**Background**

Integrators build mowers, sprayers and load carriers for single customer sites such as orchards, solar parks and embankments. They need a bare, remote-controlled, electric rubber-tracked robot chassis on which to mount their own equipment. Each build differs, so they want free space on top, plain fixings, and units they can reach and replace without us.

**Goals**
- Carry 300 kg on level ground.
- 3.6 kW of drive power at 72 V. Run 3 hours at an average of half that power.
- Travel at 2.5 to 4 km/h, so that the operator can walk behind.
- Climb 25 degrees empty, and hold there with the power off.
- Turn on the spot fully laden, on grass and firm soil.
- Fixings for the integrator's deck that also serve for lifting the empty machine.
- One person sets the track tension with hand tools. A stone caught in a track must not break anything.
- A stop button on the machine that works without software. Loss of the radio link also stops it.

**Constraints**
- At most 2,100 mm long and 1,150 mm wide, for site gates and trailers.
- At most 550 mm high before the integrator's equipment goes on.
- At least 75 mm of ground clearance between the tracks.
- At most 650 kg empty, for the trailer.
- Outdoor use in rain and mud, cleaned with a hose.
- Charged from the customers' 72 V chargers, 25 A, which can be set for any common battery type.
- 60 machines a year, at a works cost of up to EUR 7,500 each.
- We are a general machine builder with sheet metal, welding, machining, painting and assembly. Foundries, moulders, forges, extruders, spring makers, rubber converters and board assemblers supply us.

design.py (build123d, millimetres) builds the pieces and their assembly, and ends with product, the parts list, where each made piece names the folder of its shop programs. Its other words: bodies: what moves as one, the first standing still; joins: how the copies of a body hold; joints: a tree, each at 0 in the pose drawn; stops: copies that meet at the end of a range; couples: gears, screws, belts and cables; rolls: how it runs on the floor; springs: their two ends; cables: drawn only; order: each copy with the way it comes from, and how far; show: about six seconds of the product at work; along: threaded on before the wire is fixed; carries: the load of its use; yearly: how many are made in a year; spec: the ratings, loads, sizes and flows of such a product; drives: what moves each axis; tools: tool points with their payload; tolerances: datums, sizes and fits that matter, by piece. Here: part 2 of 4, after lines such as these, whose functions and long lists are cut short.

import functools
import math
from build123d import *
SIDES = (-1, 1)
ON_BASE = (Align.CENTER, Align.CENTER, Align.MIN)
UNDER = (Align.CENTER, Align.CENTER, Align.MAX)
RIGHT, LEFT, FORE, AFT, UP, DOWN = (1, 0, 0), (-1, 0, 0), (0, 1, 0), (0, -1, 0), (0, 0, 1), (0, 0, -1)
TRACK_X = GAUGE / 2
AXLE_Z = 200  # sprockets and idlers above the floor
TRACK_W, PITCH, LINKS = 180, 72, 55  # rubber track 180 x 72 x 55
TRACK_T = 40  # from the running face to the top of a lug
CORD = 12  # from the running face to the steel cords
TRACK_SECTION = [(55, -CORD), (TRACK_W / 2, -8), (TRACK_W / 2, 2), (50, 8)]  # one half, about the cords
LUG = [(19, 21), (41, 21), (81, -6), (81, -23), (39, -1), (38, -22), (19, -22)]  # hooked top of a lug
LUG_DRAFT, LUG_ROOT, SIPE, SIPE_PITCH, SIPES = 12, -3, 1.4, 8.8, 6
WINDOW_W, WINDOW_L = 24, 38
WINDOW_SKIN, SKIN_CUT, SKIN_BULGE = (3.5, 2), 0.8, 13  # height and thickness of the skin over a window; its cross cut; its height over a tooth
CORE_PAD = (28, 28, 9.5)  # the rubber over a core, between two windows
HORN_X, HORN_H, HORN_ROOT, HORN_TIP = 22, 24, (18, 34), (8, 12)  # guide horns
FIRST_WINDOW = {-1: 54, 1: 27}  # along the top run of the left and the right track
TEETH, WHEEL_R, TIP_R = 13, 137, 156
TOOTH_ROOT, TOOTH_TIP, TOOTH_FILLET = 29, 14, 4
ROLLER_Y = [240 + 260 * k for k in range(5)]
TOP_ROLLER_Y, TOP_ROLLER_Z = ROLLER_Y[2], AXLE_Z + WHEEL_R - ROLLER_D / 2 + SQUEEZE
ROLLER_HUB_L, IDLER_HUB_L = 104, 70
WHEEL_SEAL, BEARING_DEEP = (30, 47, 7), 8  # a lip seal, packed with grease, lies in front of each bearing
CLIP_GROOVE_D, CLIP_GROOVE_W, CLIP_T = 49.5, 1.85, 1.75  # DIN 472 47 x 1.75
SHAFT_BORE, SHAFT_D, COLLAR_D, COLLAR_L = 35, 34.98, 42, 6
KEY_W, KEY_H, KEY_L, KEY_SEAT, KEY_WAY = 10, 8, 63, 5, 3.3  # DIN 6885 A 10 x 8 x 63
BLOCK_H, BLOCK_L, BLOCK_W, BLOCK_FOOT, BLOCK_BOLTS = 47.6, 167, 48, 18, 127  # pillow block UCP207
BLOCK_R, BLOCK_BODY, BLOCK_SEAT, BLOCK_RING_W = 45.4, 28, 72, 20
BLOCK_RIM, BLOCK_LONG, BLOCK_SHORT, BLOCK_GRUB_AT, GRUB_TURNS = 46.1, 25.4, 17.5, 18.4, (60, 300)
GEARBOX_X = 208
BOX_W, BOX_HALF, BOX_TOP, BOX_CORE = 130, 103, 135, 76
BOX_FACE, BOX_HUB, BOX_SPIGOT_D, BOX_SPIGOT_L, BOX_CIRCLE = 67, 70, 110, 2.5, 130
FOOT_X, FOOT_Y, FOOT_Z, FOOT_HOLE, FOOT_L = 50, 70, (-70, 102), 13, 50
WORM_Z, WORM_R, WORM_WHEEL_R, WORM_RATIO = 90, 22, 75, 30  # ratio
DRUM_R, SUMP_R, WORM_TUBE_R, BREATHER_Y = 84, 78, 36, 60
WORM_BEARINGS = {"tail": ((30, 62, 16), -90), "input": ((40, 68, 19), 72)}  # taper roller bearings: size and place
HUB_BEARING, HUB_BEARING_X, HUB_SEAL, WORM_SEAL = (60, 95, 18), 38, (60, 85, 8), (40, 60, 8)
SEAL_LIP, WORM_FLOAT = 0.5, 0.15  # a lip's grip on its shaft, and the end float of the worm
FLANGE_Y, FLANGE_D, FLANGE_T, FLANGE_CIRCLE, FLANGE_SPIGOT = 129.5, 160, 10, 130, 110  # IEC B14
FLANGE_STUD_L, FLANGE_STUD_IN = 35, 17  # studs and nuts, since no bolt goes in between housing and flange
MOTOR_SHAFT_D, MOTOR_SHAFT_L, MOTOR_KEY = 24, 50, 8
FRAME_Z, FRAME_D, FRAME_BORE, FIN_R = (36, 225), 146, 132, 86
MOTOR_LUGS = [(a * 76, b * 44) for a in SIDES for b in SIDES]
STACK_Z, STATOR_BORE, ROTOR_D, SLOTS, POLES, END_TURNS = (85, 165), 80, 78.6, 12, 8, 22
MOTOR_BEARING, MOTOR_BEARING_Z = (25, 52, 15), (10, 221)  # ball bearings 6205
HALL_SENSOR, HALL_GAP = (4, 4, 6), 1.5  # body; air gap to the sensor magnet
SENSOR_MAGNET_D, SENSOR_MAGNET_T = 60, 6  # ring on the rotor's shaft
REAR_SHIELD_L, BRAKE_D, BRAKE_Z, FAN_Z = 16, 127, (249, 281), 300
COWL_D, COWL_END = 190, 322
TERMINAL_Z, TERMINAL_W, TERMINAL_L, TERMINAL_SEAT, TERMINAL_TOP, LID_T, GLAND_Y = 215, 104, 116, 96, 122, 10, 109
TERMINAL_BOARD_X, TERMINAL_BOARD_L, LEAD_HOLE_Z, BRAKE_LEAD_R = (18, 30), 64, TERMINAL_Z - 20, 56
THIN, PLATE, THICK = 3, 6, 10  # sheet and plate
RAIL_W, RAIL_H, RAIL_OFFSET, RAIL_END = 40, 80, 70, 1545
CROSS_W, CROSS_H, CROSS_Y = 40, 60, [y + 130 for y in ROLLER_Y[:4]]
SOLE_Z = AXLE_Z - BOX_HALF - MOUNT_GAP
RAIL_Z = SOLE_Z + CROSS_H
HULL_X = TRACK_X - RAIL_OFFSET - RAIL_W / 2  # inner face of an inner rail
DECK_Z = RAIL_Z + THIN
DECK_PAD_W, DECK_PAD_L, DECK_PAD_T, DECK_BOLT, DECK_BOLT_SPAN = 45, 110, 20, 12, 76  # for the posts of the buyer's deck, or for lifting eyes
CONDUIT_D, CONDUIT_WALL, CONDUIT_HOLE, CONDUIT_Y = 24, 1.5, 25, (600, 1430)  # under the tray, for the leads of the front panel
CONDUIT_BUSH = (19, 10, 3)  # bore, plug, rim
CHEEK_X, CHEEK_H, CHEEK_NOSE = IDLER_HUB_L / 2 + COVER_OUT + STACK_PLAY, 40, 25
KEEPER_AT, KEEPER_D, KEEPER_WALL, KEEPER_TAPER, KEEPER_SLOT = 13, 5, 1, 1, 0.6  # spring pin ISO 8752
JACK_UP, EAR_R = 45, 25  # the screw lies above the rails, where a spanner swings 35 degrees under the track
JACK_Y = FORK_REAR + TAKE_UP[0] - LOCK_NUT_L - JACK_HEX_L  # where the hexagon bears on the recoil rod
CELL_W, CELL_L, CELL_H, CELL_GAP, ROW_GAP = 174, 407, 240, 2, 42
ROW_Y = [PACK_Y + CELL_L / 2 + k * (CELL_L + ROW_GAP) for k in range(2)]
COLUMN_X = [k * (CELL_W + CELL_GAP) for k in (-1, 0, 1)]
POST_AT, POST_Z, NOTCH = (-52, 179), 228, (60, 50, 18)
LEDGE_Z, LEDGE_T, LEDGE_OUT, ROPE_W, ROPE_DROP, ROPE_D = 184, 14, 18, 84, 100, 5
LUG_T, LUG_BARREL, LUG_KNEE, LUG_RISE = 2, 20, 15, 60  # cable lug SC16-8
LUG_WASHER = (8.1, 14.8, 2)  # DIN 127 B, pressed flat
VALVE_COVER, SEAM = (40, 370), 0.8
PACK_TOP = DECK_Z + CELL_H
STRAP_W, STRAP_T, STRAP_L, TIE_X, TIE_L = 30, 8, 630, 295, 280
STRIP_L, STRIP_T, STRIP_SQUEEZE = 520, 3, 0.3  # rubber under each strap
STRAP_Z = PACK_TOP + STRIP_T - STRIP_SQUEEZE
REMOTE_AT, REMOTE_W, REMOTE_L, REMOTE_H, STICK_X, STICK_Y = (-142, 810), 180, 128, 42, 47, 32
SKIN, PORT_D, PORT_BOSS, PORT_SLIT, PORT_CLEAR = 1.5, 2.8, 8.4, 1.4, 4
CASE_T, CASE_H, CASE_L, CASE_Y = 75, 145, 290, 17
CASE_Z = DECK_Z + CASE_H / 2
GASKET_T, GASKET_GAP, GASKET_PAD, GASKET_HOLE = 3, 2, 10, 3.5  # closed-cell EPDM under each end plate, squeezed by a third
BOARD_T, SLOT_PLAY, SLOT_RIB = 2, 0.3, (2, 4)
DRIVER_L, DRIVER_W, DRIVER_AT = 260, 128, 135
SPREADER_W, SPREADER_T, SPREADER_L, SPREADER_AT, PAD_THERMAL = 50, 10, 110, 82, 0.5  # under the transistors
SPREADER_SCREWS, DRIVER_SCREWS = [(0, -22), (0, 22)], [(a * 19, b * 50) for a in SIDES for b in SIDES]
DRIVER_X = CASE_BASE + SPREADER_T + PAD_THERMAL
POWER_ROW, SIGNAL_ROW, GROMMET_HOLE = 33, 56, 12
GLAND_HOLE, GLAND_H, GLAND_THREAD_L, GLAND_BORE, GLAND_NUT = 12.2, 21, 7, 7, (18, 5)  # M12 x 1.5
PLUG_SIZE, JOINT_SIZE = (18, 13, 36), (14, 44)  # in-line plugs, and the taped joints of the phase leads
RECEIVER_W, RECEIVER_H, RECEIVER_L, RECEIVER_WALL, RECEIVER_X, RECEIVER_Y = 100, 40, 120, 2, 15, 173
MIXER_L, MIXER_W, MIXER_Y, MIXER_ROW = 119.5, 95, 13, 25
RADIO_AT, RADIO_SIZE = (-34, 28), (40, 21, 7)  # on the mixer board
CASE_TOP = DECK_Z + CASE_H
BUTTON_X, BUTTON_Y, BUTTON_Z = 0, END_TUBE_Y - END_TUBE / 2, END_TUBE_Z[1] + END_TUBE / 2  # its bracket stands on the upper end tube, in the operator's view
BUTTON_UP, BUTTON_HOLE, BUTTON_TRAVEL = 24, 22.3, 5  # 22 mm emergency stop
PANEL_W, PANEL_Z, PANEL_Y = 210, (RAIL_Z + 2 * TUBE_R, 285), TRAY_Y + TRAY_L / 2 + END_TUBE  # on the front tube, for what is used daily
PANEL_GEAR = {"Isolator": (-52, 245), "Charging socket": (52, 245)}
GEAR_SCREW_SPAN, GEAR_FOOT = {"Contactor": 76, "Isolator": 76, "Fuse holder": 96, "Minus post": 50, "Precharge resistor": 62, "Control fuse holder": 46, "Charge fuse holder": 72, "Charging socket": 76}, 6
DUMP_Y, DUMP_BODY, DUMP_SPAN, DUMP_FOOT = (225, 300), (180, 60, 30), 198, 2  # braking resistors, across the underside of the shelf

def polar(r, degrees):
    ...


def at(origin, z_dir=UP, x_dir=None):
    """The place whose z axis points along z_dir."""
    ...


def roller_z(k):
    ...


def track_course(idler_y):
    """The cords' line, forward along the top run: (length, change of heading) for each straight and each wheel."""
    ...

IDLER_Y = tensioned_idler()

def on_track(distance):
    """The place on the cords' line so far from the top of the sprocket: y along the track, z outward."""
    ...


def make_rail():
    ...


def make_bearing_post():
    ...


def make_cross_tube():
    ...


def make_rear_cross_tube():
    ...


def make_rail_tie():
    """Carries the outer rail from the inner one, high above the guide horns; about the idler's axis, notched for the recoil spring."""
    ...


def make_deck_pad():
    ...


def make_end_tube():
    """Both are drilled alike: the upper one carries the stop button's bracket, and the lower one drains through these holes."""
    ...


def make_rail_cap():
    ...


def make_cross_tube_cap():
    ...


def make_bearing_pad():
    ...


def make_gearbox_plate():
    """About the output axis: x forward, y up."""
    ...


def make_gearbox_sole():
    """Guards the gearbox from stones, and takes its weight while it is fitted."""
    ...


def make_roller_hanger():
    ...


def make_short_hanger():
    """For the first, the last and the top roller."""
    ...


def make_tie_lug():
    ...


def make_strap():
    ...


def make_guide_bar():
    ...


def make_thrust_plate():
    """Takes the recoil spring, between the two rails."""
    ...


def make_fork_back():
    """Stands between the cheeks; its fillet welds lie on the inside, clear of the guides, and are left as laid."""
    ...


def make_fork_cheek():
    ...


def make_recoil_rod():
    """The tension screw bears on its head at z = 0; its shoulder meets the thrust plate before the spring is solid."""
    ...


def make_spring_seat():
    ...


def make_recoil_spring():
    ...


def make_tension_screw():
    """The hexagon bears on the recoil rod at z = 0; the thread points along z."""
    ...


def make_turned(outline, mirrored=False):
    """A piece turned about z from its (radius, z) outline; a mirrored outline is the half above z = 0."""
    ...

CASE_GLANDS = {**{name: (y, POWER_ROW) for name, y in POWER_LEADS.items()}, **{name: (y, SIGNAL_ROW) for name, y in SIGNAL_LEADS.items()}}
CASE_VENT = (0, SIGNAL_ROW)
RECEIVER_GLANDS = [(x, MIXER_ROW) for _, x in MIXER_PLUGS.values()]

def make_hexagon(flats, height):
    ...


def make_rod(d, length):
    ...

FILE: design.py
def make_pan_screw(d, length, head_d, head_h):
    with BuildPart() as screw:
        Cylinder(head_d / 2, head_h, align=ON_BASE)
        fillet(screw.edges().sort_by(Axis.Z)[-1], head_h / 2)
        add(make_rod(d, length))
        with Locations((0, 0, head_h)):
            Box(d, 0.2 * d, head_h, mode=Mode.SUBTRACT)
            Box(0.2 * d, d, head_h, mode=Mode.SUBTRACT)
    return screw.part


def make_ring(bore, outside, width):
    with BuildPart() as ring:
        Cylinder(outside / 2, width, align=ON_BASE)
        Hole(bore / 2)
    return ring.part


def make_spring_washer():
    with BuildPart() as washer:
        add(make_ring(*LUG_WASHER))
        with Locations(Location((LUG_WASHER[1] / 2, 0, LUG_WASHER[2] / 2), (30, 0, 0))):
            Box(LUG_WASHER[1] / 2, 0.5, 4 * LUG_WASHER[2], mode=Mode.SUBTRACT)
    return washer.part


def make_spring_pin():
    with BuildPart() as pin:
        with Locations((0, 0, -CHEEK_H / 2)):
            Cylinder(KEEPER_D / 2, CHEEK_H)
            chamfer(pin.edges().filter_by(GeomType.CIRCLE), KEEPER_TAPER, 0.5 * KEEPER_WALL)
            Cylinder(KEEPER_D / 2 - KEEPER_WALL, CHEEK_H, mode=Mode.SUBTRACT)
        with Locations((0, -KEEPER_D / 2, -CHEEK_H / 2)):
            Box(KEEPER_SLOT, KEEPER_D, CHEEK_H, mode=Mode.SUBTRACT)
    return pin.part


def make_inner_ring(bore, outside, width):
    return make_ring(bore, bore + 0.32 * (outside - bore), width)


def make_outer_ring(bore, outside, width):
    """With its balls and seals, which lie a little deep."""
    lip, race = (bore + 0.32 * (outside - bore)) / 2 + 0.05, (outside - 0.25 * (outside - bore)) / 2
    return make_turned([(lip, 0.3), (race, 0.3), (race, 0), (outside / 2, 0), (outside / 2, width), (race, width), (race, width - 0.3), (lip, width - 0.3)])


def make_taper_ring(bore, outside, width, part, thrust):
    """The cone with its rollers, or the cup; the cone bears toward thrust (1 or -1) along z."""
    low, high = [(bore + share * (outside - bore)) / 2 for share in (0.8, 0.55)[::thrust]]
    if part == "cone":
        return make_turned([(bore / 2, 0), (low, 0), (high, width), (bore / 2, width)])
    return make_turned([(low + 0.05, 0), (outside / 2, 0), (outside / 2, width), (high + 0.05, width)])


def make_lip_seal(bore, outside, width):
    shaft, seat = bore / 2, outside / 2
    return make_turned([(shaft + 0.5, 0), (shaft + 2.5, 0), (shaft + 2.5, width - 2), (seat - 2, width - 2), (seat - 2, 0), (seat, 0), (seat, width), (shaft + 0.5, width), (shaft + 0.5, 4), (shaft - SEAL_LIP, 1.5)])


def make_key():
    with BuildPart() as key:
        with BuildSketch():
            SlotOverall(KEY_L, KEY_W)
        extrude(amount=KEY_H)
        chamfer(key.edges().group_by(Axis.Z)[0] + key.edges().group_by(Axis.Z)[-1], 0.5)
    return key.part


def make_shaft_circlip(groove, thickness, lug, back, hole, gap):
    inner = groove / 2
    with BuildPart() as ring:
        with BuildSketch():
            with Locations((0, 0.2 * back)):
                Circle(inner + 0.8 * back)
            with Locations((0, -0.6 * inner)):
                Rectangle(3 * gap, inner + lug, align=(Align.CENTER, Align.MAX))
            Circle(inner + lug, mode=Mode.INTERSECT)
            Circle(inner, mode=Mode.SUBTRACT)
            Rectangle(gap, inner + 2 * lug, align=(Align.CENTER, Align.MAX), mode=Mode.SUBTRACT)
            with Locations(*[(s * gap, -math.sqrt((inner + lug - hole) ** 2 - gap**2)) for s in SIDES]):
                Circle(hole / 2, mode=Mode.SUBTRACT)
        extrude(amount=thickness)
    return ring.part


def make_bore_circlip():
    outer, back, lug, gap = CLIP_GROOVE_D / 2, 4.4, 6.4, 7.3
    with BuildPart() as ring:
        with BuildSketch():
            Circle(outer)
            with Locations((0, -0.2 * back)):
                Circle(outer - 0.8 * back, mode=Mode.SUBTRACT)
            with Locations((0, -outer)):
                Rectangle(gap + 10, 2 * lug + 2)
            Circle(outer, mode=Mode.INTERSECT)
            Rectangle(gap, 2 * outer, align=(Align.CENTER, Align.MAX), mode=Mode.SUBTRACT)
            with Locations(*[(s * (gap / 2 + 2.5), 0.75 * lug - outer) for s in SIDES]):
                Circle(1.25, mode=Mode.SUBTRACT)
        extrude(amount=CLIP_T)
    return ring.part


def make_grommet():
    """12 x 8, for a panel that lies from z = 0 to SKIN; its membrane is pierced and hugs the cable."""
    hole = GROMMET_HOLE / 2
    return make_turned([(4, -2), (7.4, -2), (8, -1), (8, 0), (hole, 0), (hole, SKIN), (8, SKIN), (8, SKIN + 1), (7.4, SKIN + 2), (2, SKIN + 2), (2, SKIN + 1.2), (4, SKIN + 1.2)])


def make_cable_gland():
    """Body, seal and dome nut as one; the panel's face is at z = 0."""
    with BuildPart() as gland:
        add(make_turned([(0, -GLAND_THREAD_L), (5.3, -GLAND_THREAD_L), (6, 0.7 - GLAND_THREAD_L), (6, 0), (7.5, 0), (7.5, 1), (6.2, 1), (6.2, 13), (7.2, 13), (7.2, 16), (4.7, GLAND_H), (0, GLAND_H)]))
        for z, height in ((1, 4), (6, 7)):
            with Locations((0, 0, z)):
                add(make_hexagon(15, height))
        Hole(GLAND_BORE / 2)
    return gland.part


def make_gland_nut():
    with BuildPart() as nut:
        add(make_hexagon(*GLAND_NUT))
        Hole(6)
    return nut.part


def make_vent_plug():
    """A membrane under its cap lets the case breathe and keeps water out."""
    with BuildPart() as vent:
        add(make_hexagon(16, 4))
        Cylinder(7, 7, align=ON_BASE)
        add(make_rod(12, GLAND_THREAD_L))
        Cylinder(3, GLAND_THREAD_L, align=UNDER, mode=Mode.SUBTRACT)
    return vent.part


def make_conduit_bush():
    bore, plug, rim = CONDUIT_BUSH
    seat = CONDUIT_D / 2 - CONDUIT_WALL
    return make_turned([(bore / 2, -plug), (seat, -plug), (seat, 0), (CONDUIT_D / 2, 0), (CONDUIT_D / 2, rim), (bore / 2 + 1, rim), (bore / 2, rim - 1)])


def make_pillow_block_housing():
    """The foot seats on z = 0 and the shaft lies along y."""
    with BuildPart() as housing:
        with BuildSketch():
            RectangleRounded(BLOCK_L, BLOCK_W, 8)
        extrude(amount=BLOCK_FOOT)
        fillet(housing.edges().group_by(Axis.Z)[-1], 2)
        with BuildSketch(Plane.XZ):
            with Locations((0, BLOCK_H)):
                Circle(BLOCK_R)
            Polygon((-BLOCK_R - 3, BLOCK_FOOT / 2), (BLOCK_R + 3, BLOCK_FOOT / 2), (BLOCK_R, BLOCK_H), (-BLOCK_R, BLOCK_H), align=None)
        extrude(amount=BLOCK_BODY / 2, both=True)
        with Locations(Pos(0, 0, BLOCK_H) * Rot(0, 25, 0)):  # grease nipple
            Cylinder(3.5, BLOCK_R + 4, align=ON_BASE)
            Cylinder(2.2, BLOCK_R + 9, align=ON_BASE)
        with Locations(at((0, 0, BLOCK_H), FORE)):
            Sphere(BLOCK_SEAT / 2, mode=Mode.SUBTRACT)  # the insert swivels in this seat
        Box(1.7 * BLOCK_R, BLOCK_W - 14, 0.6 * BLOCK_FOOT, mode=Mode.SUBTRACT)
        with BuildSketch():
            with GridLocations(BLOCK_BOLTS, 0, 2, 1):
                SlotOverall(21, 17)
        extrude(amount=BLOCK_FOOT, mode=Mode.SUBTRACT)
    return housing.part


def make_pillow_block_outer_ring():
    with BuildPart() as ring:
        Sphere(BLOCK_SEAT / 2 - 0.03)
        Cylinder(BLOCK_SEAT, BLOCK_RING_W, mode=Mode.INTERSECT)
        Hole(BLOCK_RIM / 2 + 0.05)
        with Locations((0, 0, -BLOCK_RING_W / 2), (0, 0, BLOCK_RING_W / 2)):
            Cylinder(0.43 * BLOCK_SEAT, 2.4, mode=Mode.SUBTRACT)
    return ring.part


def make_pillow_block_inner_ring():
    """The long end, with the two grub screws, points along z."""
    with BuildPart() as ring:
        with Locations((0, 0, -BLOCK_SHORT)):
            add(make_ring(SHAFT_BORE, BLOCK_RIM, BLOCK_SHORT + BLOCK_LONG))
        with Locations(*[Rot(0, 0, turn) * at((0, 0, BLOCK_GRUB_AT), RIGHT) for turn in GRUB_TURNS]):
            Cylinder(4, BLOCK_RIM, align=ON_BASE, mode=Mode.SUBTRACT)
    return ring.part


# ---------------------------------------------------------------- rubber track


@functools.cache
def make_track_lug():
    top = TRACK_T - CORD
    with BuildPart() as lug:
        with BuildSketch(Plane.XY.offset(LUG_ROOT)):
            Polygon(*reversed(LUG), align=None)
            offset(amount=(top - LUG_ROOT) * math.tan(math.radians(LUG_DRAFT)), kind=Kind.INTERSECTION)
        extrude(amount=top - LUG_ROOT, taper=LUG_DRAFT)
        with Locations(*[(LUG[0][0] + (k + 0.9) * SIPE_PITCH, 0, top) for k in range(SIPES)]):
            Box(SIPE, 2 * PITCH, 2 * SIPE, mode=Mode.SUBTRACT)
    return lug.part


@functools.cache
def make_track_horn():
    with BuildPart() as horn:
        with BuildSketch(Plane.XY.offset(-CORD + 2)):
            Rectangle(*HORN_ROOT)
        with BuildSketch(Plane.XY.offset(-CORD - HORN_H)):
            Rectangle(*HORN_TIP)
        loft(ruled=True)
    return horn.part


@functools.cache
def make_track_skin(bulged):
    """The thin rubber that closes a window; a sprocket tooth pushes it up."""
    height, thickness = WINDOW_SKIN
    with BuildPart() as skin:
        with BuildSketch(Plane.XY.offset(height)):
            Rectangle(WINDOW_W + 3, WINDOW_L + 3)
        if bulged:
            with BuildSketch(Plane.XY.offset(SKIN_BULGE)):
                Rectangle(WINDOW_W / 2, TOOTH_TIP)
            loft(ruled=True)
            Box(2 * WINDOW_W, TOOTH_TIP + 10, 2 * (TIP_R - WHEEL_R - CORD) + 1, mode=Mode.SUBTRACT)
        else:
            extrude(amount=thickness)
            with Locations(*[Rot(0, 0, s * math.degrees(math.atan2(WINDOW_L, WINDOW_W))) for s in SIDES]):
                Box(WINDOW_L, SKIN_CUT, TRACK_T, mode=Mode.SUBTRACT)
    return skin.part


def make_track(side):
    """Lugs in two staggered rows, a skinned window at each pitch, and a core with two horns between the windows."""
    loop = LINKS * PITCH
    windows = [on_track(FIRST_WINDOW[side] + k * PITCH) for k in range(LINKS)]
    cores = [on_track((FIRST_WINDOW[side] + (k + 0.5) * PITCH) % loop) for k in range(LINKS)]
    lug, horn, pad = make_track_lug(), make_track_horn(), Box(*CORE_PAD, align=ON_BASE)
    other_lug = mirror(lug, Plane.YZ)
    with BuildSketch(Plane.XZ) as section:
        Polygon(*TRACK_SECTION, *[(-x, z) for x, z in reversed(TRACK_SECTION)], align=None)
    with BuildPart() as track:
        distance = 0
        for length, turn in track_course(IDLER_Y):
            start = on_track(distance)
            if turn:
                revolve(start * section.sketch.face(), Axis((start * Pos(0, 0, length / turn)).position, LEFT), math.degrees(-turn))
            else:
                add(Solid.extrude(start * section.sketch.face(), on_track(distance + length).position - start.position))
            distance += length
        with Locations(*windows):
            Box(WINDOW_W, WINDOW_L, TRACK_T, mode=Mode.SUBTRACT)
        skins = [p * make_track_skin(math.hypot(p.position.Y, p.position.Z - AXLE_Z) < TIP_R) for p in windows]
        add([*skins, *[p * pad for p in cores], *[p * lug for p in windows], *[p * other_lug for p in cores], *[p * Pos(s * HORN_X, 0, 0) * horn for p in cores for s in SIDES]], clean=False)
        split(bisect_by=Plane.XY)  # lugs at the ends of the footprint are pressed flat
    return track.part


# ---------------------------------------------------------------- worm gearbox: x along the output, y along the worm


def side_face_holes(side):
    return [at((side * BOX_FACE, *polar(BOX_CIRCLE / 2, 45 * k)), (-side, 0, 0)) for k in range(8)]


def make_gearbox_side_boss(start):
    """The round side face with its spigot, bearing seat and seal seat, along z from start."""
    seat, seal, back = HUB_BEARING[1] / 2, HUB_SEAL[1] / 2, HUB_BEARING_X + HUB_BEARING[2]
    spigot, end = BOX_SPIGOT_D / 2, BOX_FACE + BOX_SPIGOT_L
    return make_turned([(seat, start), (SUMP_R, start), (SUMP_R, BOX_FACE - 8), (SUMP_R - 4, BOX_FACE), (spigot, BOX_FACE), (spigot, end), (seal, end), (seal, back), (seat, back)])


def make_gearbox_housing():
    core, side, height, mid = BOX_CORE / 2, BOX_W / 2, BOX_HALF + BOX_TOP, (BOX_TOP - BOX_HALF) / 2
    corners = [(y * (BOX_HALF - FOOT_L / 2), z) for y in SIDES for z in (BOX_TOP - FOOT_L / 2, FOOT_L / 2 - BOX_HALF)]
    feet = [at((FOOT_X, y * FOOT_Y, z), way) for y in SIDES for z, way in ((BOX_TOP, DOWN), (-BOX_HALF, UP))]
    feet += [at((FOOT_X, y * BOX_HALF, z), (0, -y, 0)) for y in SIDES for z in FOOT_Z]
    with BuildPart() as cheek:  # each side is a ribbed frame with a foot at every corner
        with BuildSketch(Plane.YZ.offset(core)):
            with Locations((0, mid)):
                Rectangle(2 * BOX_HALF - 3, height - 3)
            with Locations(*corners):
                Rectangle(FOOT_L, FOOT_L)
        extrude(amount=side - core)
        with BuildSketch(Plane.YZ.offset(core + 3)):
            with Locations((0, mid)):
                with GridLocations(0, height, 1, 2):
                    Rectangle(2 * (BOX_HALF - FOOT_L) - 4, 12)
                with GridLocations(2 * BOX_HALF, 0, 2, 1):
                    Rectangle(20, height - 2 * FOOT_L - 2)
        extrude(amount=side - core - 6, mode=Mode.SUBTRACT)
        with BuildSketch(Plane.YZ.offset(core + 4)):
            with Locations((0, mid)):
                RectangleRounded(2 * BOX_HALF - 28, height - 26, 5)
        extrude(amount=side, mode=Mode.SUBTRACT)
        with BuildSketch(Plane.YZ.offset(core + 3)):
            with Locations(*[(y * (BOX_HALF - FOOT_L / 2), z) for y in SIDES for z in (BOX_TOP, -BOX_HALF)]):
                Rectangle(FOOT_L - 8, 7)
            with Locations(*[(y * BOX_HALF, z) for y in SIDES for z in (BOX_TOP - FOOT_L / 2, FOOT_L / 2 - BOX_HALF)]):
                Rectangle(7, FOOT_L - 8)
        extrude(amount=side - core - 6, mode=Mode.SUBTRACT)
        with Locations(*feet):
            Cylinder(11.5, 6, align=ON_BASE)
            Cylinder(FOOT_HOLE / 2, 16, align=ON_BASE, mode=Mode.SUBTRACT)
    with BuildPart() as housing:
        add([cheek.part, mirror(cheek.part, Plane.YZ, mode=Mode.PRIVATE)])
        with BuildSketch(Plane.YZ):
            Circle(DRUM_R)
            Polygon((-DRUM_R, 0), (DRUM_R, 0), (DRUM_R, BOX_TOP - 12), (-DRUM_R, BOX_TOP - 12), align=None)
            with Locations((0, 2 - BOX_HALF)):
                Rectangle(2 * BOX_HALF - 3, 4)
            with Locations((-DRUM_R + 2, BOX_TOP - 9), (DRUM_R - 5, BOX_TOP - 9)):
                Rectangle(4, 12)
        extrude(amount=core, both=True)
        with BuildSketch(*[Plane.YZ.offset(9 * k - 1.25) for k in range(-3, 4)]):  # fins round the wheel
            Circle(BOX_HALF - 2)
            Rectangle(2 * BOX_HALF, BOX_HALF, align=(Align.CENTER, Align.MAX), mode=Mode.INTERSECT)
        extrude(amount=2.5)
        with Locations((0, -1.5, BOX_TOP - 8)), GridLocations(9, 0, 8, 1):  # ribs over the worm
            Box(3, 2 * DRUM_R - 7, 10)
        with Locations((0, BREATHER_Y, BOX_TOP - 12)):
            Box(30, 38, 9, align=ON_BASE)
        with Locations((0, 0, BOX_TOP - 12)), Locations((-26, -14), (26, -14)):
            Cylinder(6, 9, align=ON_BASE)
        with Locations((0, -DRUM_R - 5, 16)):
            Box(42, 14, 30)  # pad for the rating plate
        with BuildSketch(Plane.XZ.offset(BOX_HALF)):
            with Locations((0, WORM_Z)):
                Circle(WORM_TUBE_R)
                with PolarLocations(WORM_TUBE_R + 3, 4, 45):
                    Circle(7)
        extrude(amount=-2 * BOX_HALF)
        with BuildSketch(Plane.XZ.offset(-BOX_HALF)):
            with Locations((0, WORM_Z)):
                Circle(WORM_TUBE_R + 6)
        extrude(amount=BOX_HALF - DRUM_R + 4)
        with BuildSketch(Plane.XZ.offset(BOX_HALF)):
            with Locations((0, WORM_Z)), PolarLocations(WORM_TUBE_R + 3, 4, 45):
                Circle(3.4)
        extrude(amount=-12, mode=Mode.SUBTRACT)
        with Locations(at((-core + 6, 0, 0), RIGHT)):
            Cylinder(SUMP_R, BOX_W, align=ON_BASE, mode=Mode.SUBTRACT)  # the wheel goes in from the cover's side
            Cylinder(HUB_BEARING[1] / 2, BOX_W, mode=Mode.SUBTRACT)
        with Locations(at((0, 0, 0), LEFT)):
            add(make_gearbox_side_boss(core))
        (_, tail, tail_w), tail_y = WORM_BEARINGS["tail"]
        (_, front, _), front_y = WORM_BEARINGS["input"]
        with Locations(at((0, 0, WORM_Z), FORE)):
            add(make_turned([(0, -BOX_HALF), (tail / 2, -BOX_HALF), (tail / 2, tail_y + tail_w), (WORM_R + 5, tail_y + tail_w), (WORM_R + 5, front_y), (front / 2, front_y), (front / 2, BOX_HALF), (0, BOX_HALF)]), mode=Mode.SUBTRACT)
        with Locations((0, BREATHER_Y, WORM_Z)):
            Cylinder(8, BOX_TOP, align=ON_BASE, mode=Mode.SUBTRACT)
        with Locations(*side_face_holes(-1)):
            Cylinder(5, 18, align=ON_BASE, mode=Mode.SUBTRACT)
    return housing.part


def make_gearbox_cover():
    with BuildPart() as cover:
        with Locations(at((0, 0, 0), RIGHT)):
            add(make_gearbox_side_boss(BOX_CORE / 2 - 6))
        with Locations(at((BOX_CORE / 2 + 4, 0, 0), RIGHT)):
            add(make_ring(2 * SUMP_R - 4, 2 * DRUM_R + 8, 8))
            with PolarLocations(DRUM_R - 1, 8, 22.5):
                Cylinder(4.5, 14, align=ON_BASE)  # the cover's screws
        with Locations(*side_face_holes(1)):
            Cylinder(5, 18, align=ON_BASE, mode=Mode.SUBTRACT)
    return cover.part


def make_gearbox_flange():
    """Along the worm, from the output axis."""
    back, neck, seal, bearing = FLANGE_Y - FLANGE_T, WORM_TUBE_R + 9, WORM_SEAL[1] / 2, WORM_BEARINGS["input"]
    clamp, seat = bearing[1] + bearing[0][2] + WORM_FLOAT, bearing[0][1] / 2
    with BuildPart() as flange:
        add(make_turned([(seal, clamp), (seat, clamp), (seat, BOX_HALF), (neck, BOX_HALF), (neck + 3, back), (FLANGE_D / 2 - 2, back), (FLANGE_D / 2, back + 2), (FLANGE_D / 2, FLANGE_Y), (FLANGE_SPIGOT / 2, FLANGE_Y), (FLANGE_SPIGOT / 2, FLANGE_Y - 4), (seal, FLANGE_Y - 4)]))
        with Locations((0, 0, BOX_HALF)), PolarLocations(neck - 2, 8, 22.5):
            Cylinder(6.5, 9, align=ON_BASE)
        with BuildSketch(*[Plane.XZ.rotated((0, 0, 90 * k + turn)).offset(-1.5) for k in range(4) for turn in (30, 60)]):
            Polygon((neck - 3, BOX_HALF + 2), (FLANGE_D / 2 - 8, back), (neck - 3, back), align=None)
        extrude(amount=3)
        with PolarLocations(FLANGE_CIRCLE / 2, 4, 45):
            Cylinder(4.5, 2 * FLANGE_Y, mode=Mode.SUBTRACT)
    return flange.part


def make_worm():
    (tail, _, tail_w), tail_y = WORM_BEARINGS["tail"]
    (front, _, _), front_y = WORM_BEARINGS["input"]
    end, root = FLANGE_Y - 4, WORM_R - 5
    crests = [p for k in range(-4, 5) for p in ((root, 9 * k - 3.5), (WORM_R, 9 * k - 1.5), (WORM_R, 9 * k + 1.5), (root, 9 * k + 3.5))]  # the thread as rings
    with BuildPart() as worm:
        add(make_turned([(0, tail_y), (tail / 2, tail_y), (tail / 2, tail_y + tail_w), (root, tail_y + tail_w), *crests, (root, front_y - 10), (WORM_R, front_y - 6), (WORM_R, front_y), (front / 2, front_y), (front / 2, end), (0, end)]))
        with BuildSketch(Plane.XY.offset(end)):
            Circle(MOTOR_SHAFT_D / 2)
            Rectangle(MOTOR_SHAFT_D / 2 + 3.3, MOTOR_KEY, align=(Align.MIN, Align.CENTER))
        extrude(amount=-MOTOR_SHAFT_L, mode=Mode.SUBTRACT)
    return worm.part


def make_worm_wheel():
    """The bronze rim, throated round the worm; its teeth are left out."""
    with BuildPart() as wheel:
        with BuildSketch(Plane.XZ):
            Polygon((50, -17), (WORM_WHEEL_R, -17), (WORM_WHEEL_R, 17), (50, 17), align=None)
            with Locations((WORM_Z, 0)):
                Circle(WORM_R + 0.5, mode=Mode.SUBTRACT)
        revolve(axis=Axis.Z)
    return wheel.part


def make_hollow_shaft():
    journal, bore = HUB_BEARING[0] / 2, SHAFT_BORE / 2
    with BuildPart() as hub:
        add(make_turned([(bore, BOX_HUB - 1), (bore + 1, BOX_HUB), (journal, BOX_HUB), (journal, HUB_BEARING_X), (journal + 4, HUB_BEARING_X), (journal + 4, 14), (50, 14)], mirrored=True))
        Box(bore + KEY_WAY, KEY_W, 2 * BOX_HUB, align=(Align.MIN, Align.CENTER, Align.CENTER), mode=Mode.SUBTRACT)
    return hub.part


def make_worm_cap():
    r, depth = WORM_BEARINGS["tail"][0][1] / 2, BOX_HALF + WORM_BEARINGS["tail"][1]
    return make_turned([(0, 0.5), (r, 0.5), (r, depth), (r - 3, depth), (r - 3, 3), (0, 3)])


def make_breather():
    with BuildPart() as plug:
        Cylinder(8, 12, align=UNDER)
        Cylinder(11.5, 2, align=ON_BASE)
        with Locations((0, 0, 2)):
            add(make_hexagon(19, 7))
        Cylinder(6, 12, align=ON_BASE)
    return plug.part


def make_rating_plate():
    with BuildPart() as plate:
        with BuildSketch():
            RectangleRounded(36, 25, 2)
        extrude(amount=0.6)
    return plate.part


# ---------------------------------------------------------------- motor: z from the flange face to the cowl, y up


def sketch_shield():
    with BuildSketch(mode=Mode.PRIVATE) as shield:
        Circle(FIN_R)
        with Locations(*MOTOR_LUGS):
            Circle(8)
    return shield.sketch


def make_motor_front_shield():
    bore, seat, start = MOTOR_BEARING[0] / 2, MOTOR_BEARING[1] / 2, MOTOR_BEARING_Z[0]
    face = FRAME_Z[0]
    with BuildPart() as shield:
        add(make_turned([(0, -3.5), (FLANGE_SPIGOT / 2, -3.5), (FLANGE_SPIGOT / 2, 0), (FLANGE_D / 2, 0), (FLANGE_D / 2 + 2, face - 15), (FIN_R - 1, face - 14), (FIN_R - 1, face - 10), (0, face - 10)]))
        extrude(Pos(0, 0, face) * sketch_shield(), 10, dir=DOWN)
        add(make_turned([(0, -4), (bore + 1, -4), (bore + 1, start - 1), (seat - 3, start - 1), (seat - 3, start), (seat, start), (seat, face - 8), (seat + 7, face - 8), (seat + 9, 8), (56, 8), (56, 22), (FRAME_BORE / 2, 28), (FRAME_BORE / 2, face), (0, face)]), mode=Mode.SUBTRACT)
        with PolarLocations(FLANGE_CIRCLE / 2, 4, 45):
            Cylinder(4, FLANGE_STUD_IN + 3, align=ON_BASE, mode=Mode.SUBTRACT)
        with Locations(*[(x, y, face - 10) for x, y in MOTOR_LUGS]):
            Hole(3, 30)
            Cylinder(5.5, 16, align=UNDER, mode=Mode.SUBTRACT)
    return shield.part


def make_motor_frame():
    start, length = FRAME_Z[0], FRAME_Z[1] - FRAME_Z[0]
    lug_x, lug_y = MOTOR_LUGS[-1]
    with BuildPart() as frame:
        with BuildSketch(Plane.XY.offset(start)):
            with GridLocations(11, 0, 9, 1):
                Rectangle(3, 2 * FIN_R)
            with GridLocations(0, 11, 1, 7):
                Rectangle(2 * FIN_R, 3)
            Circle(FIN_R, mode=Mode.INTERSECT)
            Circle(FRAME_D / 2)
            Rectangle(2 * lug_x + 12, 2 * lug_y + 12)
            with GridLocations(2 * FIN_R, 0, 2, 1), GridLocations(0, 11, 1, 6):
                Rectangle(2 * FIN_R - FRAME_D, 8, mode=Mode.SUBTRACT)
        extrude(amount=length)
        for z, pad in ((start + 7, 14), (start + 91, 24), (start + length - 14, 28)):  # pads where feet can be bolted on
            with Locations((0, 0, z)), GridLocations(128, 106, 2, 2):
                Box(32, 18, pad)
        with Locations((0, 60, TERMINAL_Z - 23.5)):
            Box(96, 2 * (TERMINAL_SEAT - 60), 67)  # seat of the terminal box
        with Locations(at((0, 60, start + 56), FORE)):
            Cylinder(6, FIN_R - 58, align=ON_BASE)  # boss for a lifting eye
        with Locations(at((0, FIN_R + 2, start + 56), AFT)):
            Cylinder(3, 12, align=ON_BASE, mode=Mode.SUBTRACT)
        Cylinder(FRAME_BORE / 2, 2 * FRAME_Z[1], mode=Mode.SUBTRACT)
        with Locations(at((0, 0, LEAD_HOLE_Z), FORE)):
            Cylinder(14, TERMINAL_SEAT, align=ON_BASE, mode=Mode.SUBTRACT)  # the leads rise here
        with Locations(*[(x, y, start) for x, y in MOTOR_LUGS]):
            Cylinder(3, 16, align=ON_BASE, mode=Mode.SUBTRACT)
    return frame.part

def make_motor_rear_shield():
    start, seat, bore = FRAME_Z[1], MOTOR_BEARING[1] / 2, MOTOR_BEARING[0] / 2
    back, end = MOTOR_BEARING_Z[1] + MOTOR_BEARING[2], start + REAR_SHIELD_L
    with BuildPart() as shield:
        add(make_turned([(bore + 6, back), (seat, back), (seat, start - 6), (seat + 6, start - 6), (seat + 8, end - 7), (FRAME_BORE / 2, end - 7), (FRAME_BORE / 2, start), (FIN_R - 3, start), (FIN_R - 3, end - 4), (FIN_R - 8, end), (bore + 6, end)]))
        with Locations((0, BRAKE_LEAD_R, end)):
            Hole(3, REAR_SHIELD_L)  # the brake's lead passes here
    return shield.part


def sketch_stator_slots():
    with BuildSketch(mode=Mode.PRIVATE) as slots:
        with PolarLocations(STATOR_BORE / 2 + 2, SLOTS):
            Polygon((0, -6), (15, -10), (15, 10), (0, 6), align=None)
    return slots.sketch


def make_motor_stator():
    with BuildPart() as stator:
        with BuildSketch(Plane.XY.offset(STACK_Z[0])):
            Circle(FRAME_BORE / 2)
            Circle(STATOR_BORE / 2, mode=Mode.SUBTRACT)
            add(sketch_stator_slots(), mode=Mode.SUBTRACT)
            with PolarLocations(STATOR_BORE / 2, SLOTS):
                Rectangle(6, 3, mode=Mode.SUBTRACT)
        extrude(amount=STACK_Z[1] - STACK_Z[0])
    return stator.part


def make_motor_winding():
    inner, outer = STATOR_BORE / 2 + 1.5, FRAME_BORE / 2 - 5
    with BuildPart() as winding:
        for z, way in zip(STACK_Z, SIDES):
            add(make_turned([(inner, z), (outer, z), (outer, z + way * (END_TURNS - 6)), (outer - 6, z + way * END_TURNS), (inner + 6, z + way * END_TURNS), (inner, z + way * (END_TURNS - 6))]))
        extrude(Pos(0, 0, STACK_Z[0]) * sketch_stator_slots(), STACK_Z[1] - STACK_Z[0], dir=UP)
    return winding.part


def make_motor_rotor():
    journal, shaft, (front, rear) = MOTOR_BEARING[0] / 2, MOTOR_SHAFT_D / 2, MOTOR_BEARING_Z
    shoulder = front + MOTOR_BEARING[2]
    with BuildPart() as rotor:
        add(make_turned([(0, -MOTOR_SHAFT_L), (shaft - 1, -MOTOR_SHAFT_L), (shaft, 1 - MOTOR_SHAFT_L), (shaft, 0), (journal, 0), (journal, shoulder), (journal + 3, shoulder), (journal + 3, STACK_Z[0]), (ROTOR_D / 2, STACK_Z[0]), (ROTOR_D / 2, STACK_Z[1]), (journal + 3, STACK_Z[1]), (journal + 3, rear), (journal, rear), (journal, FAN_Z + 16), (0, FAN_Z + 16)]))
        with Locations((0, 0, STACK_Z[0])), PolarLocations(ROTOR_D / 2 - 14, POLES):
            Cylinder(4.5, STACK_Z[1] - STACK_Z[0], align=ON_BASE, mode=Mode.SUBTRACT)
        with BuildSketch(Plane.YZ.offset(shaft - 4)):
            with Locations((0, -MOTOR_SHAFT_L / 2 - 2)):
                SlotOverall(MOTOR_SHAFT_L - 10, MOTOR_KEY, rotation=90)  # key 8 x 7 x 40
        extrude(amount=7)
    return rotor.part


def make_hall_board():
    with BuildPart() as board:
        add(make_ring(MOTOR_BEARING[0] + 10, MOTOR_BEARING[1] + 12, BOARD_T))
        with PolarLocations(MOTOR_BEARING[1] / 2, 3, 60, 90):
            Box(*HALL_SENSOR, align=UNDER)  # three Hall sensors
    return board.part


def make_sensor_magnet():
    """Bonded to the shaft; the face towards the Hall sensors has the rotor's poles, in line with them."""
    return make_ring(MOTOR_BEARING[0] + 6, SENSOR_MAGNET_D, SENSOR_MAGNET_T)


def make_motor_brake():
    """Magnet body, armature and the three posts by which it stands on the rear shield."""
    with BuildPart() as brake:
        with Locations((0, 0, BRAKE_Z[0])):
            add(make_ring(MOTOR_BEARING[0] + 10, BRAKE_D, BRAKE_Z[1] - BRAKE_Z[0]))
            with PolarLocations(BRAKE_D / 2 - 7, 3):
                Cylinder(5, BRAKE_Z[0] - FRAME_Z[1] - REAR_SHIELD_L, align=UNDER)
    return brake.part


def make_motor_brake_disc():
    return make_ring(MOTOR_BEARING[0], BRAKE_D - 28, BRAKE_Z[0] - FRAME_Z[1] - REAR_SHIELD_L - 0.4)


def make_motor_fan():
    with BuildPart() as fan:
        add(make_ring(MOTOR_BEARING[0], 130, 2))
        add(make_ring(MOTOR_BEARING[0], 38, 16))
        with PolarLocations(48, 9):
            Box(48, 2, 14, align=ON_BASE)
    return fan.part


def make_motor_cowl():
    r, start = COWL_D / 2, FRAME_Z[1]
    with BuildPart() as cowl:
        with Locations((0, 0, start)):
            Cylinder(r, COWL_END - start, align=ON_BASE)
        fillet(cowl.edges().sort_by(Axis.Z)[-1], 16)
        offset(amount=-1.2, openings=cowl.faces().sort_by(Axis.Z)[0])
        with Locations((0, 0, start + 6)), PolarLocations((r + FIN_R - 3.6) / 2, 4, 45):
            Box(r - FIN_R + 2.4, 14, 10)  # lugs, screwed to the rear shield
        with Locations((0, 0, COWL_END)), Locations(*[(15 * i, 15 * j) for i in range(-4, 5) for j in range(-4, 5) if 2 < i * i + j * j < 21]):
            Box(11, 11, 6, mode=Mode.SUBTRACT)  # air inlet
    return cowl.part


def terminal_screws():
    return GridLocations(TERMINAL_W - 14, TERMINAL_L - 14, 2, 2)


def make_terminal_box():
    """About the middle of its plan, z up from the motor's axis; the gland faces +x."""
    with BuildPart() as box:
        with BuildSketch(Plane.XY.offset(TERMINAL_SEAT)):
            RectangleRounded(TERMINAL_W - 2, TERMINAL_L - 2, 7)
        extrude(amount=TERMINAL_TOP - TERMINAL_SEAT)
        with Locations((0, 0, TERMINAL_SEAT)):
            Box(28, 68, 8, mode=Mode.SUBTRACT)  # the leads come up here
        with BuildSketch(Plane.XY.offset(TERMINAL_SEAT + 2)):
            RectangleRounded(TERMINAL_W - 8, TERMINAL_L - 8, 5)
            with terminal_screws():
                Circle(7, mode=Mode.SUBTRACT)
        extrude(amount=TERMINAL_TOP, mode=Mode.SUBTRACT)
        with Locations(at((TERMINAL_W / 2 - 4, 0, GLAND_Y), RIGHT)):
            Cylinder(12, 9, align=ON_BASE)
            with Locations((0, 0, 9)):
                add(make_hexagon(26, 14))
            Cylinder(10, 60, mode=Mode.SUBTRACT)
    return box.part


def make_terminal_board():
    near, far = TERMINAL_BOARD_X
    with BuildPart() as board:
        with Locations((near, 0, TERMINAL_SEAT + 2)):
            Box(far - near, TERMINAL_BOARD_L, TERMINAL_TOP - TERMINAL_SEAT - 5, align=(Align.MIN, Align.CENTER, Align.MIN))
        with Locations(((near + far) / 2, 0, TERMINAL_TOP - 3)), GridLocations(0, TERMINAL_BOARD_L / 5, 1, 5):
            Hole(3.5, 3)  # clamp screws
    return board.part


def make_terminal_lid():
    with BuildPart() as lid:
        with BuildSketch():
            RectangleRounded(TERMINAL_W, TERMINAL_L, 8)
        extrude(amount=LID_T / 2)
        with BuildSketch(Plane.XY.offset(LID_T / 2)) as crown:
            Rectangle(TERMINAL_W - 6, TERMINAL_L - 6)
            chamfer(crown.vertices(), 17)
        extrude(amount=LID_T / 2, taper=30)
        with Locations((0, 0, LID_T / 2)), terminal_screws():
            Cylinder(4.2, 4, align=ON_BASE)  # screw heads
        with BuildSketch(Plane.XY.offset(LID_T / 2 + 1)):
            with terminal_screws():
                RegularPolygon(2.3, 6)
        extrude(amount=4, mode=Mode.SUBTRACT)
    return lid.part


# ---------------------------------------------------------------- batteries and electrics


def make_battery():
    """Both posts stand on the -x side, one at each end."""
    with BuildPart() as battery:
        Box(CELL_W - 4, CELL_L - 10, LEDGE_Z, align=ON_BASE)
        with Locations((0, 0, LEDGE_Z)):
            Box(CELL_W, CELL_L, 30, align=ON_BASE)
            Box(CELL_W - 4, CELL_L - 8, CELL_H - LEDGE_Z, align=ON_BASE)
        chamfer(battery.edges().group_by(Axis.Z)[-1], 1.5)
        with BuildSketch(Plane.XY.offset(CELL_H)):  # seam of the strip that covers the valves
            RectangleRounded(*VALVE_COVER, 4)
            RectangleRounded(VALVE_COVER[0] - 2 * SEAM, VALVE_COVER[1] - 2 * SEAM, 4 - SEAM, mode=Mode.SUBTRACT)
        extrude(amount=-SEAM, mode=Mode.SUBTRACT)
        with BuildSketch(Plane.XY.offset(LEDGE_Z)) as ledges:  # carrying ledges at both ends
            Rectangle(CELL_W - 4, CELL_L + 2 * LEDGE_OUT)
            chamfer(ledges.vertices(), LEDGE_OUT)
            with GridLocations(ROPE_W, CELL_L + LEDGE_OUT, 2, 2):
                Circle(ROPE_D / 2, mode=Mode.SUBTRACT)
        extrude(amount=LEDGE_T)
        with BuildSketch(*[Plane.YZ.offset(x - 1.5) for x in (-64, -26, 0, 26, 64)]):  # ribs under the ledges
            half = [(CELL_L / 2 - 2, 0), (CELL_L / 2, 0.5 * LEDGE_Z), (CELL_L / 2 + 5, LEDGE_Z)]
            Polygon(*half, *[(-y, z) for y, z in reversed(half)], align=None)
        extrude(amount=3)
        for end in SIDES:
            with Locations((NOTCH[0] / 2 - CELL_W / 2 + 5, end * (CELL_L - NOTCH[1]) / 2, CELL_H)):
                Box(*NOTCH, align=UNDER, mode=Mode.SUBTRACT)
            with Locations((POST_AT[0], end * POST_AT[1], CELL_H - NOTCH[2])):
                Cylinder(17, 1.5, align=ON_BASE)
                Cylinder(8, POST_Z - CELL_H + NOTCH[2], align=ON_BASE)
            with Locations((POST_AT[0], end * POST_AT[1], POST_Z)):
                Hole(4, 13)  # M8
    return battery.part


def make_battery_rope():
    """Hangs from the top of the ledge, where it is knotted."""
    with BuildPart() as rope:
        with BuildLine(Plane.XZ) as course:
            FilletPolyline((-ROPE_W / 2, 0), (-ROPE_W / 2, -ROPE_DROP), (ROPE_W / 2, -ROPE_DROP), (ROPE_W / 2, 0), radius=14)
        with BuildSketch():
            with Locations((-ROPE_W / 2, 0)):
                Circle(ROPE_D / 2)
        sweep(path=course.line)
        with GridLocations(ROPE_W, 0, 2, 1):
            Cylinder(0.8 * ROPE_D, ROPE_D, align=ON_BASE)
    return rope.part


def lug_barrel(rise):
    return Pos(LUG_KNEE, 0, 4.5) * Rot(0, 90 - rise, 0)


def make_cable_lug(rise):
    """The palm lies on z = 0; the barrel leaves along x, bent up by rise."""
    with BuildPart() as lug:
        with BuildSketch():
            Circle(8)
            Rectangle(LUG_KNEE + 3, 10, align=(Align.MIN, Align.CENTER))
            Circle(4.2, mode=Mode.SUBTRACT)
        extrude(amount=LUG_T)
        with Locations(lug_barrel(rise) * Pos(0, 0, -1.5)):
            Cylinder(4.4, LUG_BARREL + 1.5, align=ON_BASE)
        split(bisect_by=Plane.XY)
    return lug.part


def make_strap_strip():
    with BuildPart() as strip:
        Box(STRIP_L, STRAP_W, STRIP_T, align=UNDER)
    return strip.part


def make_signal_plug():
    """Both halves, mated, along z; the latch lies on the +y side."""
    width, depth, length = PLUG_SIZE
    with BuildPart() as plug:
        with BuildSketch():
            RectangleRounded(width, depth, 2)
        extrude(amount=length / 2)
        with BuildSketch():
            RectangleRounded(width - 3, depth - 3, 1.5)
        extrude(amount=-length / 2)
        with Locations((0, depth / 2, -2)):
            Box(5, 4, 18)
    return plug.part


def make_phase_joint():
    """Two cable lugs, bolted together and wrapped."""
    r, half = JOINT_SIZE[0] / 2, JOINT_SIZE[1] / 2
    return make_turned([(0, half), (4, half), (r, half / 2), (r, -half / 2), (4, -half), (0, -half)])


def make_transmitter():
    with BuildPart() as case:
        with BuildSketch():
            RectangleRounded(REMOTE_W, REMOTE_L, 44)
        extrude(amount=REMOTE_H)
        fillet(case.edges().group_by(Axis.Z)[-1], 15)
        fillet(case.edges().group_by(Axis.Z)[0], 8)
        with BuildSketch():
            with Locations((0, 28)):
                RectangleRounded(110, 44, 10)  # cell compartment
        extrude(amount=PACK_TOP - STRAP_Z - STRAP_T)
        with Locations((-STICK_X, STICK_Y - 6, REMOTE_H), (STICK_X, STICK_Y - 6, REMOTE_H)):
            Cylinder(27, 8)
            Cone(12, 23, 8, mode=Mode.SUBTRACT)
            Cylinder(4, 8, align=UNDER)
        with Locations((0, -28, REMOTE_H)):
            Box(90, 36, 6, mode=Mode.SUBTRACT)  # bay of the reversing switches
            with Locations((0, 0, -3)), GridLocations(11, 0, 6, 1):
                Box(7, 12, 2.5, align=ON_BASE)
        with Locations((0, STICK_Y - 6, REMOTE_H)):
            Cylinder(3, 9, align=ON_BASE)
        with Locations(*[at((s * STICK_X, REMOTE_L / 2 - 8, REMOTE_H - 12), FORE) for s in SIDES]):
            Box(18, 10, 14, align=ON_BASE)
    return case.part


def make_transmitter_stick():
    return make_turned([(0, 0), (2, 0), (2, 10), (4, 11), (4.5, 23), (3, 25), (0, 25)])


def make_stop_button_body():
    """The collar seats on the panel at z = 0; coupling and contact block lie behind it."""
    with BuildPart() as body:
        Cylinder(14.75, 11, align=ON_BASE)
        fillet(body.edges().sort_by(Axis.Z)[-1], 1.2)
        Cylinder(11, 13, align=UNDER)
        with Locations((0, 0, 11)):
            Cylinder(9.15, 2 * BUTTON_TRAVEL + 1.6, mode=Mode.SUBTRACT)
    return body.part


def make_stop_button_head():
    with BuildPart() as head:
        with Locations((0, 0, 20)):
            Cylinder(20, 19, align=ON_BASE)
        fillet(head.edges().sort_by(Axis.Z)[-1], 6)
        with Locations((0, 0, 10.2)):
            Cylinder(9, 12, align=ON_BASE)
        with BuildSketch(Plane.XY.offset(39)):
            for turn in (0, 120, 240):
                SlotArc(CenterArc((0, 0), 10, turn, 80, mode=Mode.PRIVATE), 1.6)
        extrude(amount=-0.7, mode=Mode.SUBTRACT)
    return head.part


def make_stop_button_nut():
    with BuildPart() as nut:
        with Locations((0, 0, -THIN - 6)):
            add(make_ring(22, 29, 6))
            with PolarLocations(14.5, 12):
                Cylinder(1.4, 6, align=ON_BASE, mode=Mode.SUBTRACT)
    return nut.part


def make_stop_button_contacts():
    with BuildPart() as contacts:
        with Locations((0, 0, -13)):
            Box(29.5, 29.5, 6, align=UNDER)
            Box(38, 20, 34, align=UNDER)
        with Locations((0, 0, -47)), GridLocations(28, 0, 2, 1):
            Cylinder(3.2, 6, mode=Mode.SUBTRACT)  # terminals
    return contacts.part


# Body (width, depth, height) and the span and size of the studs on top, each under an insulating cap; the cables' lugs under the caps are left out
GEAR_BODIES = {"Contactor": ((58, 42, 46), 34, 8), "Fuse holder": ((80, 30, 20), 60, 8), "Minus post": ((32, 30, 20), 0, 8), "Precharge resistor": ((48, 16, 15), 36, 3), "Control fuse holder": ((32, 16, 15), 22, 3), "Charge fuse holder": ((56, 22, 20), 42, 5)}
GEAR_STUD_L = 12
PANEL_BODY, PANEL_ENTRY = (58, 58, 36), (28, 16, 10)  # the terminals are enclosed; span, diameter and length of the two entries below


def make_gear_body(name, width, depth, height):
    with BuildPart() as body:
        with BuildSketch():
            RectangleRounded(width, depth, 4)
        extrude(amount=height)
        chamfer(body.edges().group_by(Axis.Z)[-1], 2)
        with BuildSketch():
            SlotCenterToCenter(GEAR_SCREW_SPAN[name], 14)
            with GridLocations(GEAR_SCREW_SPAN[name], 0, 2, 1):
                Circle(3, mode=Mode.SUBTRACT)
        extrude(amount=GEAR_FOOT)
    return body.part


def make_switchgear(name):
    (width, depth, height), studs, stud_d = GEAR_BODIES[name]
    with BuildPart() as unit:
        add(make_gear_body(name, width, depth, height))
        with Locations(*[(x, 0, height) for x in {-studs / 2, studs / 2}]):
            Cone(0.9 * stud_d, 0.7 * stud_d, GEAR_STUD_L, align=ON_BASE)
        if name == "Fuse holder":
            with Locations((0, 0, height)):
                Box(32, 22, 9, align=ON_BASE)  # the fuse link
    return unit.part


def make_panel_gear(name):
    """z out of the panel, y up."""
    (_, depth, height), (span, entry_d, entry_l) = PANEL_BODY, PANEL_ENTRY
    with BuildPart() as unit:
        add(make_gear_body(name, *PANEL_BODY))
        with Locations(*[at((s * span / 2, -depth / 2, height / 2), AFT) for s in SIDES]):
            Cylinder(entry_d / 2, entry_l, align=ON_BASE)
        with Locations((0, 0, height)):
            if name == "Isolator":
                Cylinder(12, 8, align=ON_BASE)
                Box(9, 44, 22, align=ON_BASE)  # its key
            else:
                Cylinder(18, 14, align=ON_BASE)  # its mouth, capped
    return unit.part


def make_braking_resistor():
    length, width, height = DUMP_BODY
    with BuildPart() as resistor:
        Box(length, width, height, align=ON_BASE)
        with Locations((0, 0, height)), GridLocations(0, 8, 1, 7):
            Box(length, 4, 4, mode=Mode.SUBTRACT)
        with BuildSketch():
            RectangleRounded(DUMP_SPAN + 17, width, 3)
            with GridLocations(DUMP_SPAN, 0, 2, 1):
                Circle(3, mode=Mode.SUBTRACT)
        extrude(amount=DUMP_FOOT)
    return resistor.part


def make_radio_receiver():
    with BuildPart() as radio:
        Box(*RADIO_SIZE, align=ON_BASE)
        chamfer(radio.edges().group_by(Axis.Z)[-1], 1)
        with Locations((RADIO_SIZE[0] / 2, 0, RADIO_SIZE[2] / 2)):
            Box(12, 16, 3, mode=Mode.SUBTRACT)  # its sockets
    return radio.part


def make_thermal_pad():
    with BuildPart() as pad:
        Box(SPREADER_W, SPREADER_L, PAD_THERMAL, align=UNDER)
        with Locations(*DRIVER_SCREWS):
            Hole(2)
    return pad.part


# ---------------------------------------------------------------- places; the left side's copies come first


def ahead(origin):
    """z forward, y up."""
    return at(origin, FORE, LEFT)


def both_ends(place, half):
    """Looking outward from each end of something that lies along z."""
    return [place * Pos(0, 0, half), place * Rot(180, 0, 0) * Pos(0, 0, half)]


def drive_place(side):
    """z outward along the sprocket shaft, x toward the tooth that stands in the last window."""
    turn = (PITCH - FIRST_WINDOW[side]) / (WHEEL_R + CORD)
    return at((0, 0, AXLE_Z), (side, 0, 0), (0, -math.sin(turn), math.cos(turn)))


RAIL_X = [s * (TRACK_X + o * RAIL_OFFSET) for s in SIDES for o in SIDES]
DRIVES = [drive_place(s) for s in SIDES]
GEARBOXES = [Pos(s * GEARBOX_X, 0, AXLE_Z) for s in SIDES]
WHEELS = [d * Pos(0, 0, GEARBOX_X) for d in DRIVES]
WORMS = [ahead((s * GEARBOX_X, 0, AXLE_Z + WORM_Z)) for s in SIDES]
MOTORS = [w * Pos(0, 0, FLANGE_Y) for w in WORMS]
HALL_Z = FRAME_Z[1] - 6 - BOARD_T  # the board lies on the rear shield's bearing boss
TERMINAL_BOXES = [at((s * GEARBOX_X, FLANGE_Y + TERMINAL_Z, AXLE_Z + WORM_Z), UP, (-s, 0, 0)) for s in SIDES]
BLOCK_RINGS = [p for d in DRIVES for p in (d * Pos(0, 0, TRACK_X - RAIL_OFFSET), d * Pos(0, 0, TRACK_X + RAIL_OFFSET) * Rot(180, 0, 0))]
STUDS = [at((x, BLOCK_H, AXLE_Z + e * BLOCK_BOLTS / 2), AFT) for x in RAIL_X for e in SIDES]
ROLLER_AT = [(s * TRACK_X, y, z) for s in SIDES for y, z in [*[(y, roller_z(k)) for k, y in enumerate(ROLLER_Y)], (TOP_ROLLER_Y, TOP_ROLLER_Z)]]
ROLLERS = [at(p, RIGHT) for p in ROLLER_AT]
IDLERS = [at((s * TRACK_X, IDLER_Y, AXLE_Z), RIGHT) for s in SIDES]
HUB_ENDS = [e for p in ROLLERS for e in both_ends(p, ROLLER_HUB_L / 2)] + [e for p in IDLERS for e in both_ends(p, IDLER_HUB_L / 2)]
FORKS = [ahead((s * TRACK_X, IDLER_Y, AXLE_Z)) for s in SIDES]
JACKS = [f * Pos(0, JACK_UP, JACK_Y) for f in FORKS]
CHEEKS = [e for p in IDLERS for e in both_ends(p, CHEEK_X)]
BUSHES = [at((s * (GEARBOX_X - BOX_FACE), y, AXLE_Z + z), (-s, 0, 0)) for s in SIDES for y, z in (polar(BOX_CIRCLE / 2, 45 + 90 * k) for k in range(4))]
FLANGE_HOLES = [m * Pos(*polar(FLANGE_CIRCLE / 2, 45 + 90 * k)) * Rot(180, 0, 0) for m in MOTORS for k in range(4)]
DECK_PADS = [at((s * (HULL_X - DECK_PAD_W / 2), y, RAIL_Z + DECK_PAD_T), UP, FORE) for y in CROSS_Y[1::2] for s in SIDES]
CONDUIT_Z = SOLE_Z + (CROSS_H - CONDUIT_HOLE + CONDUIT_D) / 2
PANEL = {name: ahead((x, PANEL_Y + THIN, z)) for name, (x, z) in PANEL_GEAR.items()}
TIES = [(s * TIE_X, y) for y in ROW_Y for s in SIDES]
BATTERIES = [Pos(x, y, DECK_Z) * Rot(0, 0, 180 * (x < 0)) for y in ROW_Y for x in COLUMN_X]
CONTROLLERS = [at((s * THIN / 2, CASE_Y, CASE_Z), FORE, (s, 0, 0)) for s in SIDES]
DRIVERS = [c * at((DRIVER_X, 0, DRIVER_AT), RIGHT, UP) for c in CONTROLLERS]
SPREADERS = [d * Pos(SPREADER_AT, 0, -PAD_THERMAL) for d in DRIVERS]
CASE_NEAR = [c * at((0, 0, -GASKET_GAP), DOWN, FORE) for c in CONTROLLERS]
CASE_FAR = [c * at((0, 0, CASE_L + GASKET_GAP), UP, AFT) for c in CONTROLLERS]
RECEIVER = ahead((RECEIVER_X, RECEIVER_Y, CASE_TOP))
RECEIVER_NEAR, RECEIVER_FAR = RECEIVER * Pos(0, 0, -GASKET_GAP) * Rot(0, 180, 0), RECEIVER * Pos(0, 0, RECEIVER_L + GASKET_GAP)
GASKET = Pos(0, 0, -(GASKET_GAP + GASKET_T) / 2)  # under an end plate
GLANDS = [p * Pos(x, y, SKIN) for p in CASE_FAR for x, y in CASE_GLANDS.values()] + [RECEIVER_FAR * Pos(x, y, SKIN) for x, y in RECEIVER_GLANDS]
VENTS = [p * Pos(*CASE_VENT, SKIN) for p in CASE_FAR]
MIXER = RECEIVER * at((0, MIXER_Y, RECEIVER_L / 2), FORE, UP)
BUTTON = at((BUTTON_X, BUTTON_Y, BUTTON_Z + BUTTON_UP), AFT)
REMOTE = Pos(*REMOTE_AT, STRAP_Z + STRAP_T)

# Plugs and joints on the cables; z points away from the controller, or from the receiver box
PLUGS = {
    **{(i, name): at((s * x, y, z)) for i, s in enumerate(SIDES) for name, (x, y, z) in {"hall": (92, 400, 335), "brake": (92, 430, 335), "command": (56, 412, 285)}.items()},
    "supply": at((98, 340, 356), AFT), "stop": at((-38, 352, 344), LEFT),
}
PHASE_JOINTS = [at(p, AFT) for p in ((-92, 262, 318), (-100, 288, 334), (-88, 312, 350), (140, 200, 366), (112, 246, 338), (160, 206, 378))]  # U, V and W of each side


def post(row, column, end, heading):
    """The top of a battery's post, x the way its lug points; end is -1 for the rear post."""
    x = COLUMN_X[column] + POST_AT[0] * (-1 if column == 0 else 1)
    return Pos(x, ROW_Y[row] + end * POST_AT[1], DECK_Z + POST_Z) * Rot(0, 0, heading)


STRAIGHT_LUGS = [post(0, 0, -1, -90), post(0, 2, -1, -90), post(1, 0, 1, 90), post(1, 1, 1, 90)]
BENT_LUGS = [*[p for column in range(3) for p in (post(0, column, 1, 90), post(1, column, -1, -90))], post(1, 2, 1, -150), post(0, 1, -1, 90)]
LUG_SLEEVES = [p * lug_barrel(rise) * Pos(0, 0, 4) for lugs, rise in ((STRAIGHT_LUGS, 0), (BENT_LUGS, LUG_RISE)) for p in lugs]

if __name__ == "__main__":
    rail, bearing_post, bearing_pad, rail_cap = make_rail(), make_bearing_post(), make_bearing_pad(), make_rail_cap()
    cross_tube, cross_tube_cap, end_tube = make_cross_tube(), make_cross_tube_cap(), make_end_tube()
    gearbox_plate, gearbox_sole, roller_hanger, short_hanger = make_gearbox_plate(), make_gearbox_sole(), make_roller_hanger(), make_short_hanger()
    rear_cross_tube, rail_tie, deck_pad, conduit_bush = make_rear_cross_tube(), make_rail_tie(), make_deck_pad(), make_conduit_bush()
    tie_lug, strap, strip, guide_bar, thrust_plate = make_tie_lug(), make_strap(), make_strap_strip(), make_guide_bar(), make_thrust_plate()
    fork_back, cheek, keeper_pin, tension_screw = make_fork_back(), make_fork_cheek(), make_spring_pin(), make_tension_screw()
    recoil_rod, spring_seat, recoil_spring, wheel_seal = make_recoil_rod(), make_spring_seat(), make_recoil_spring(), make_lip_seal(*WHEEL_SEAL)
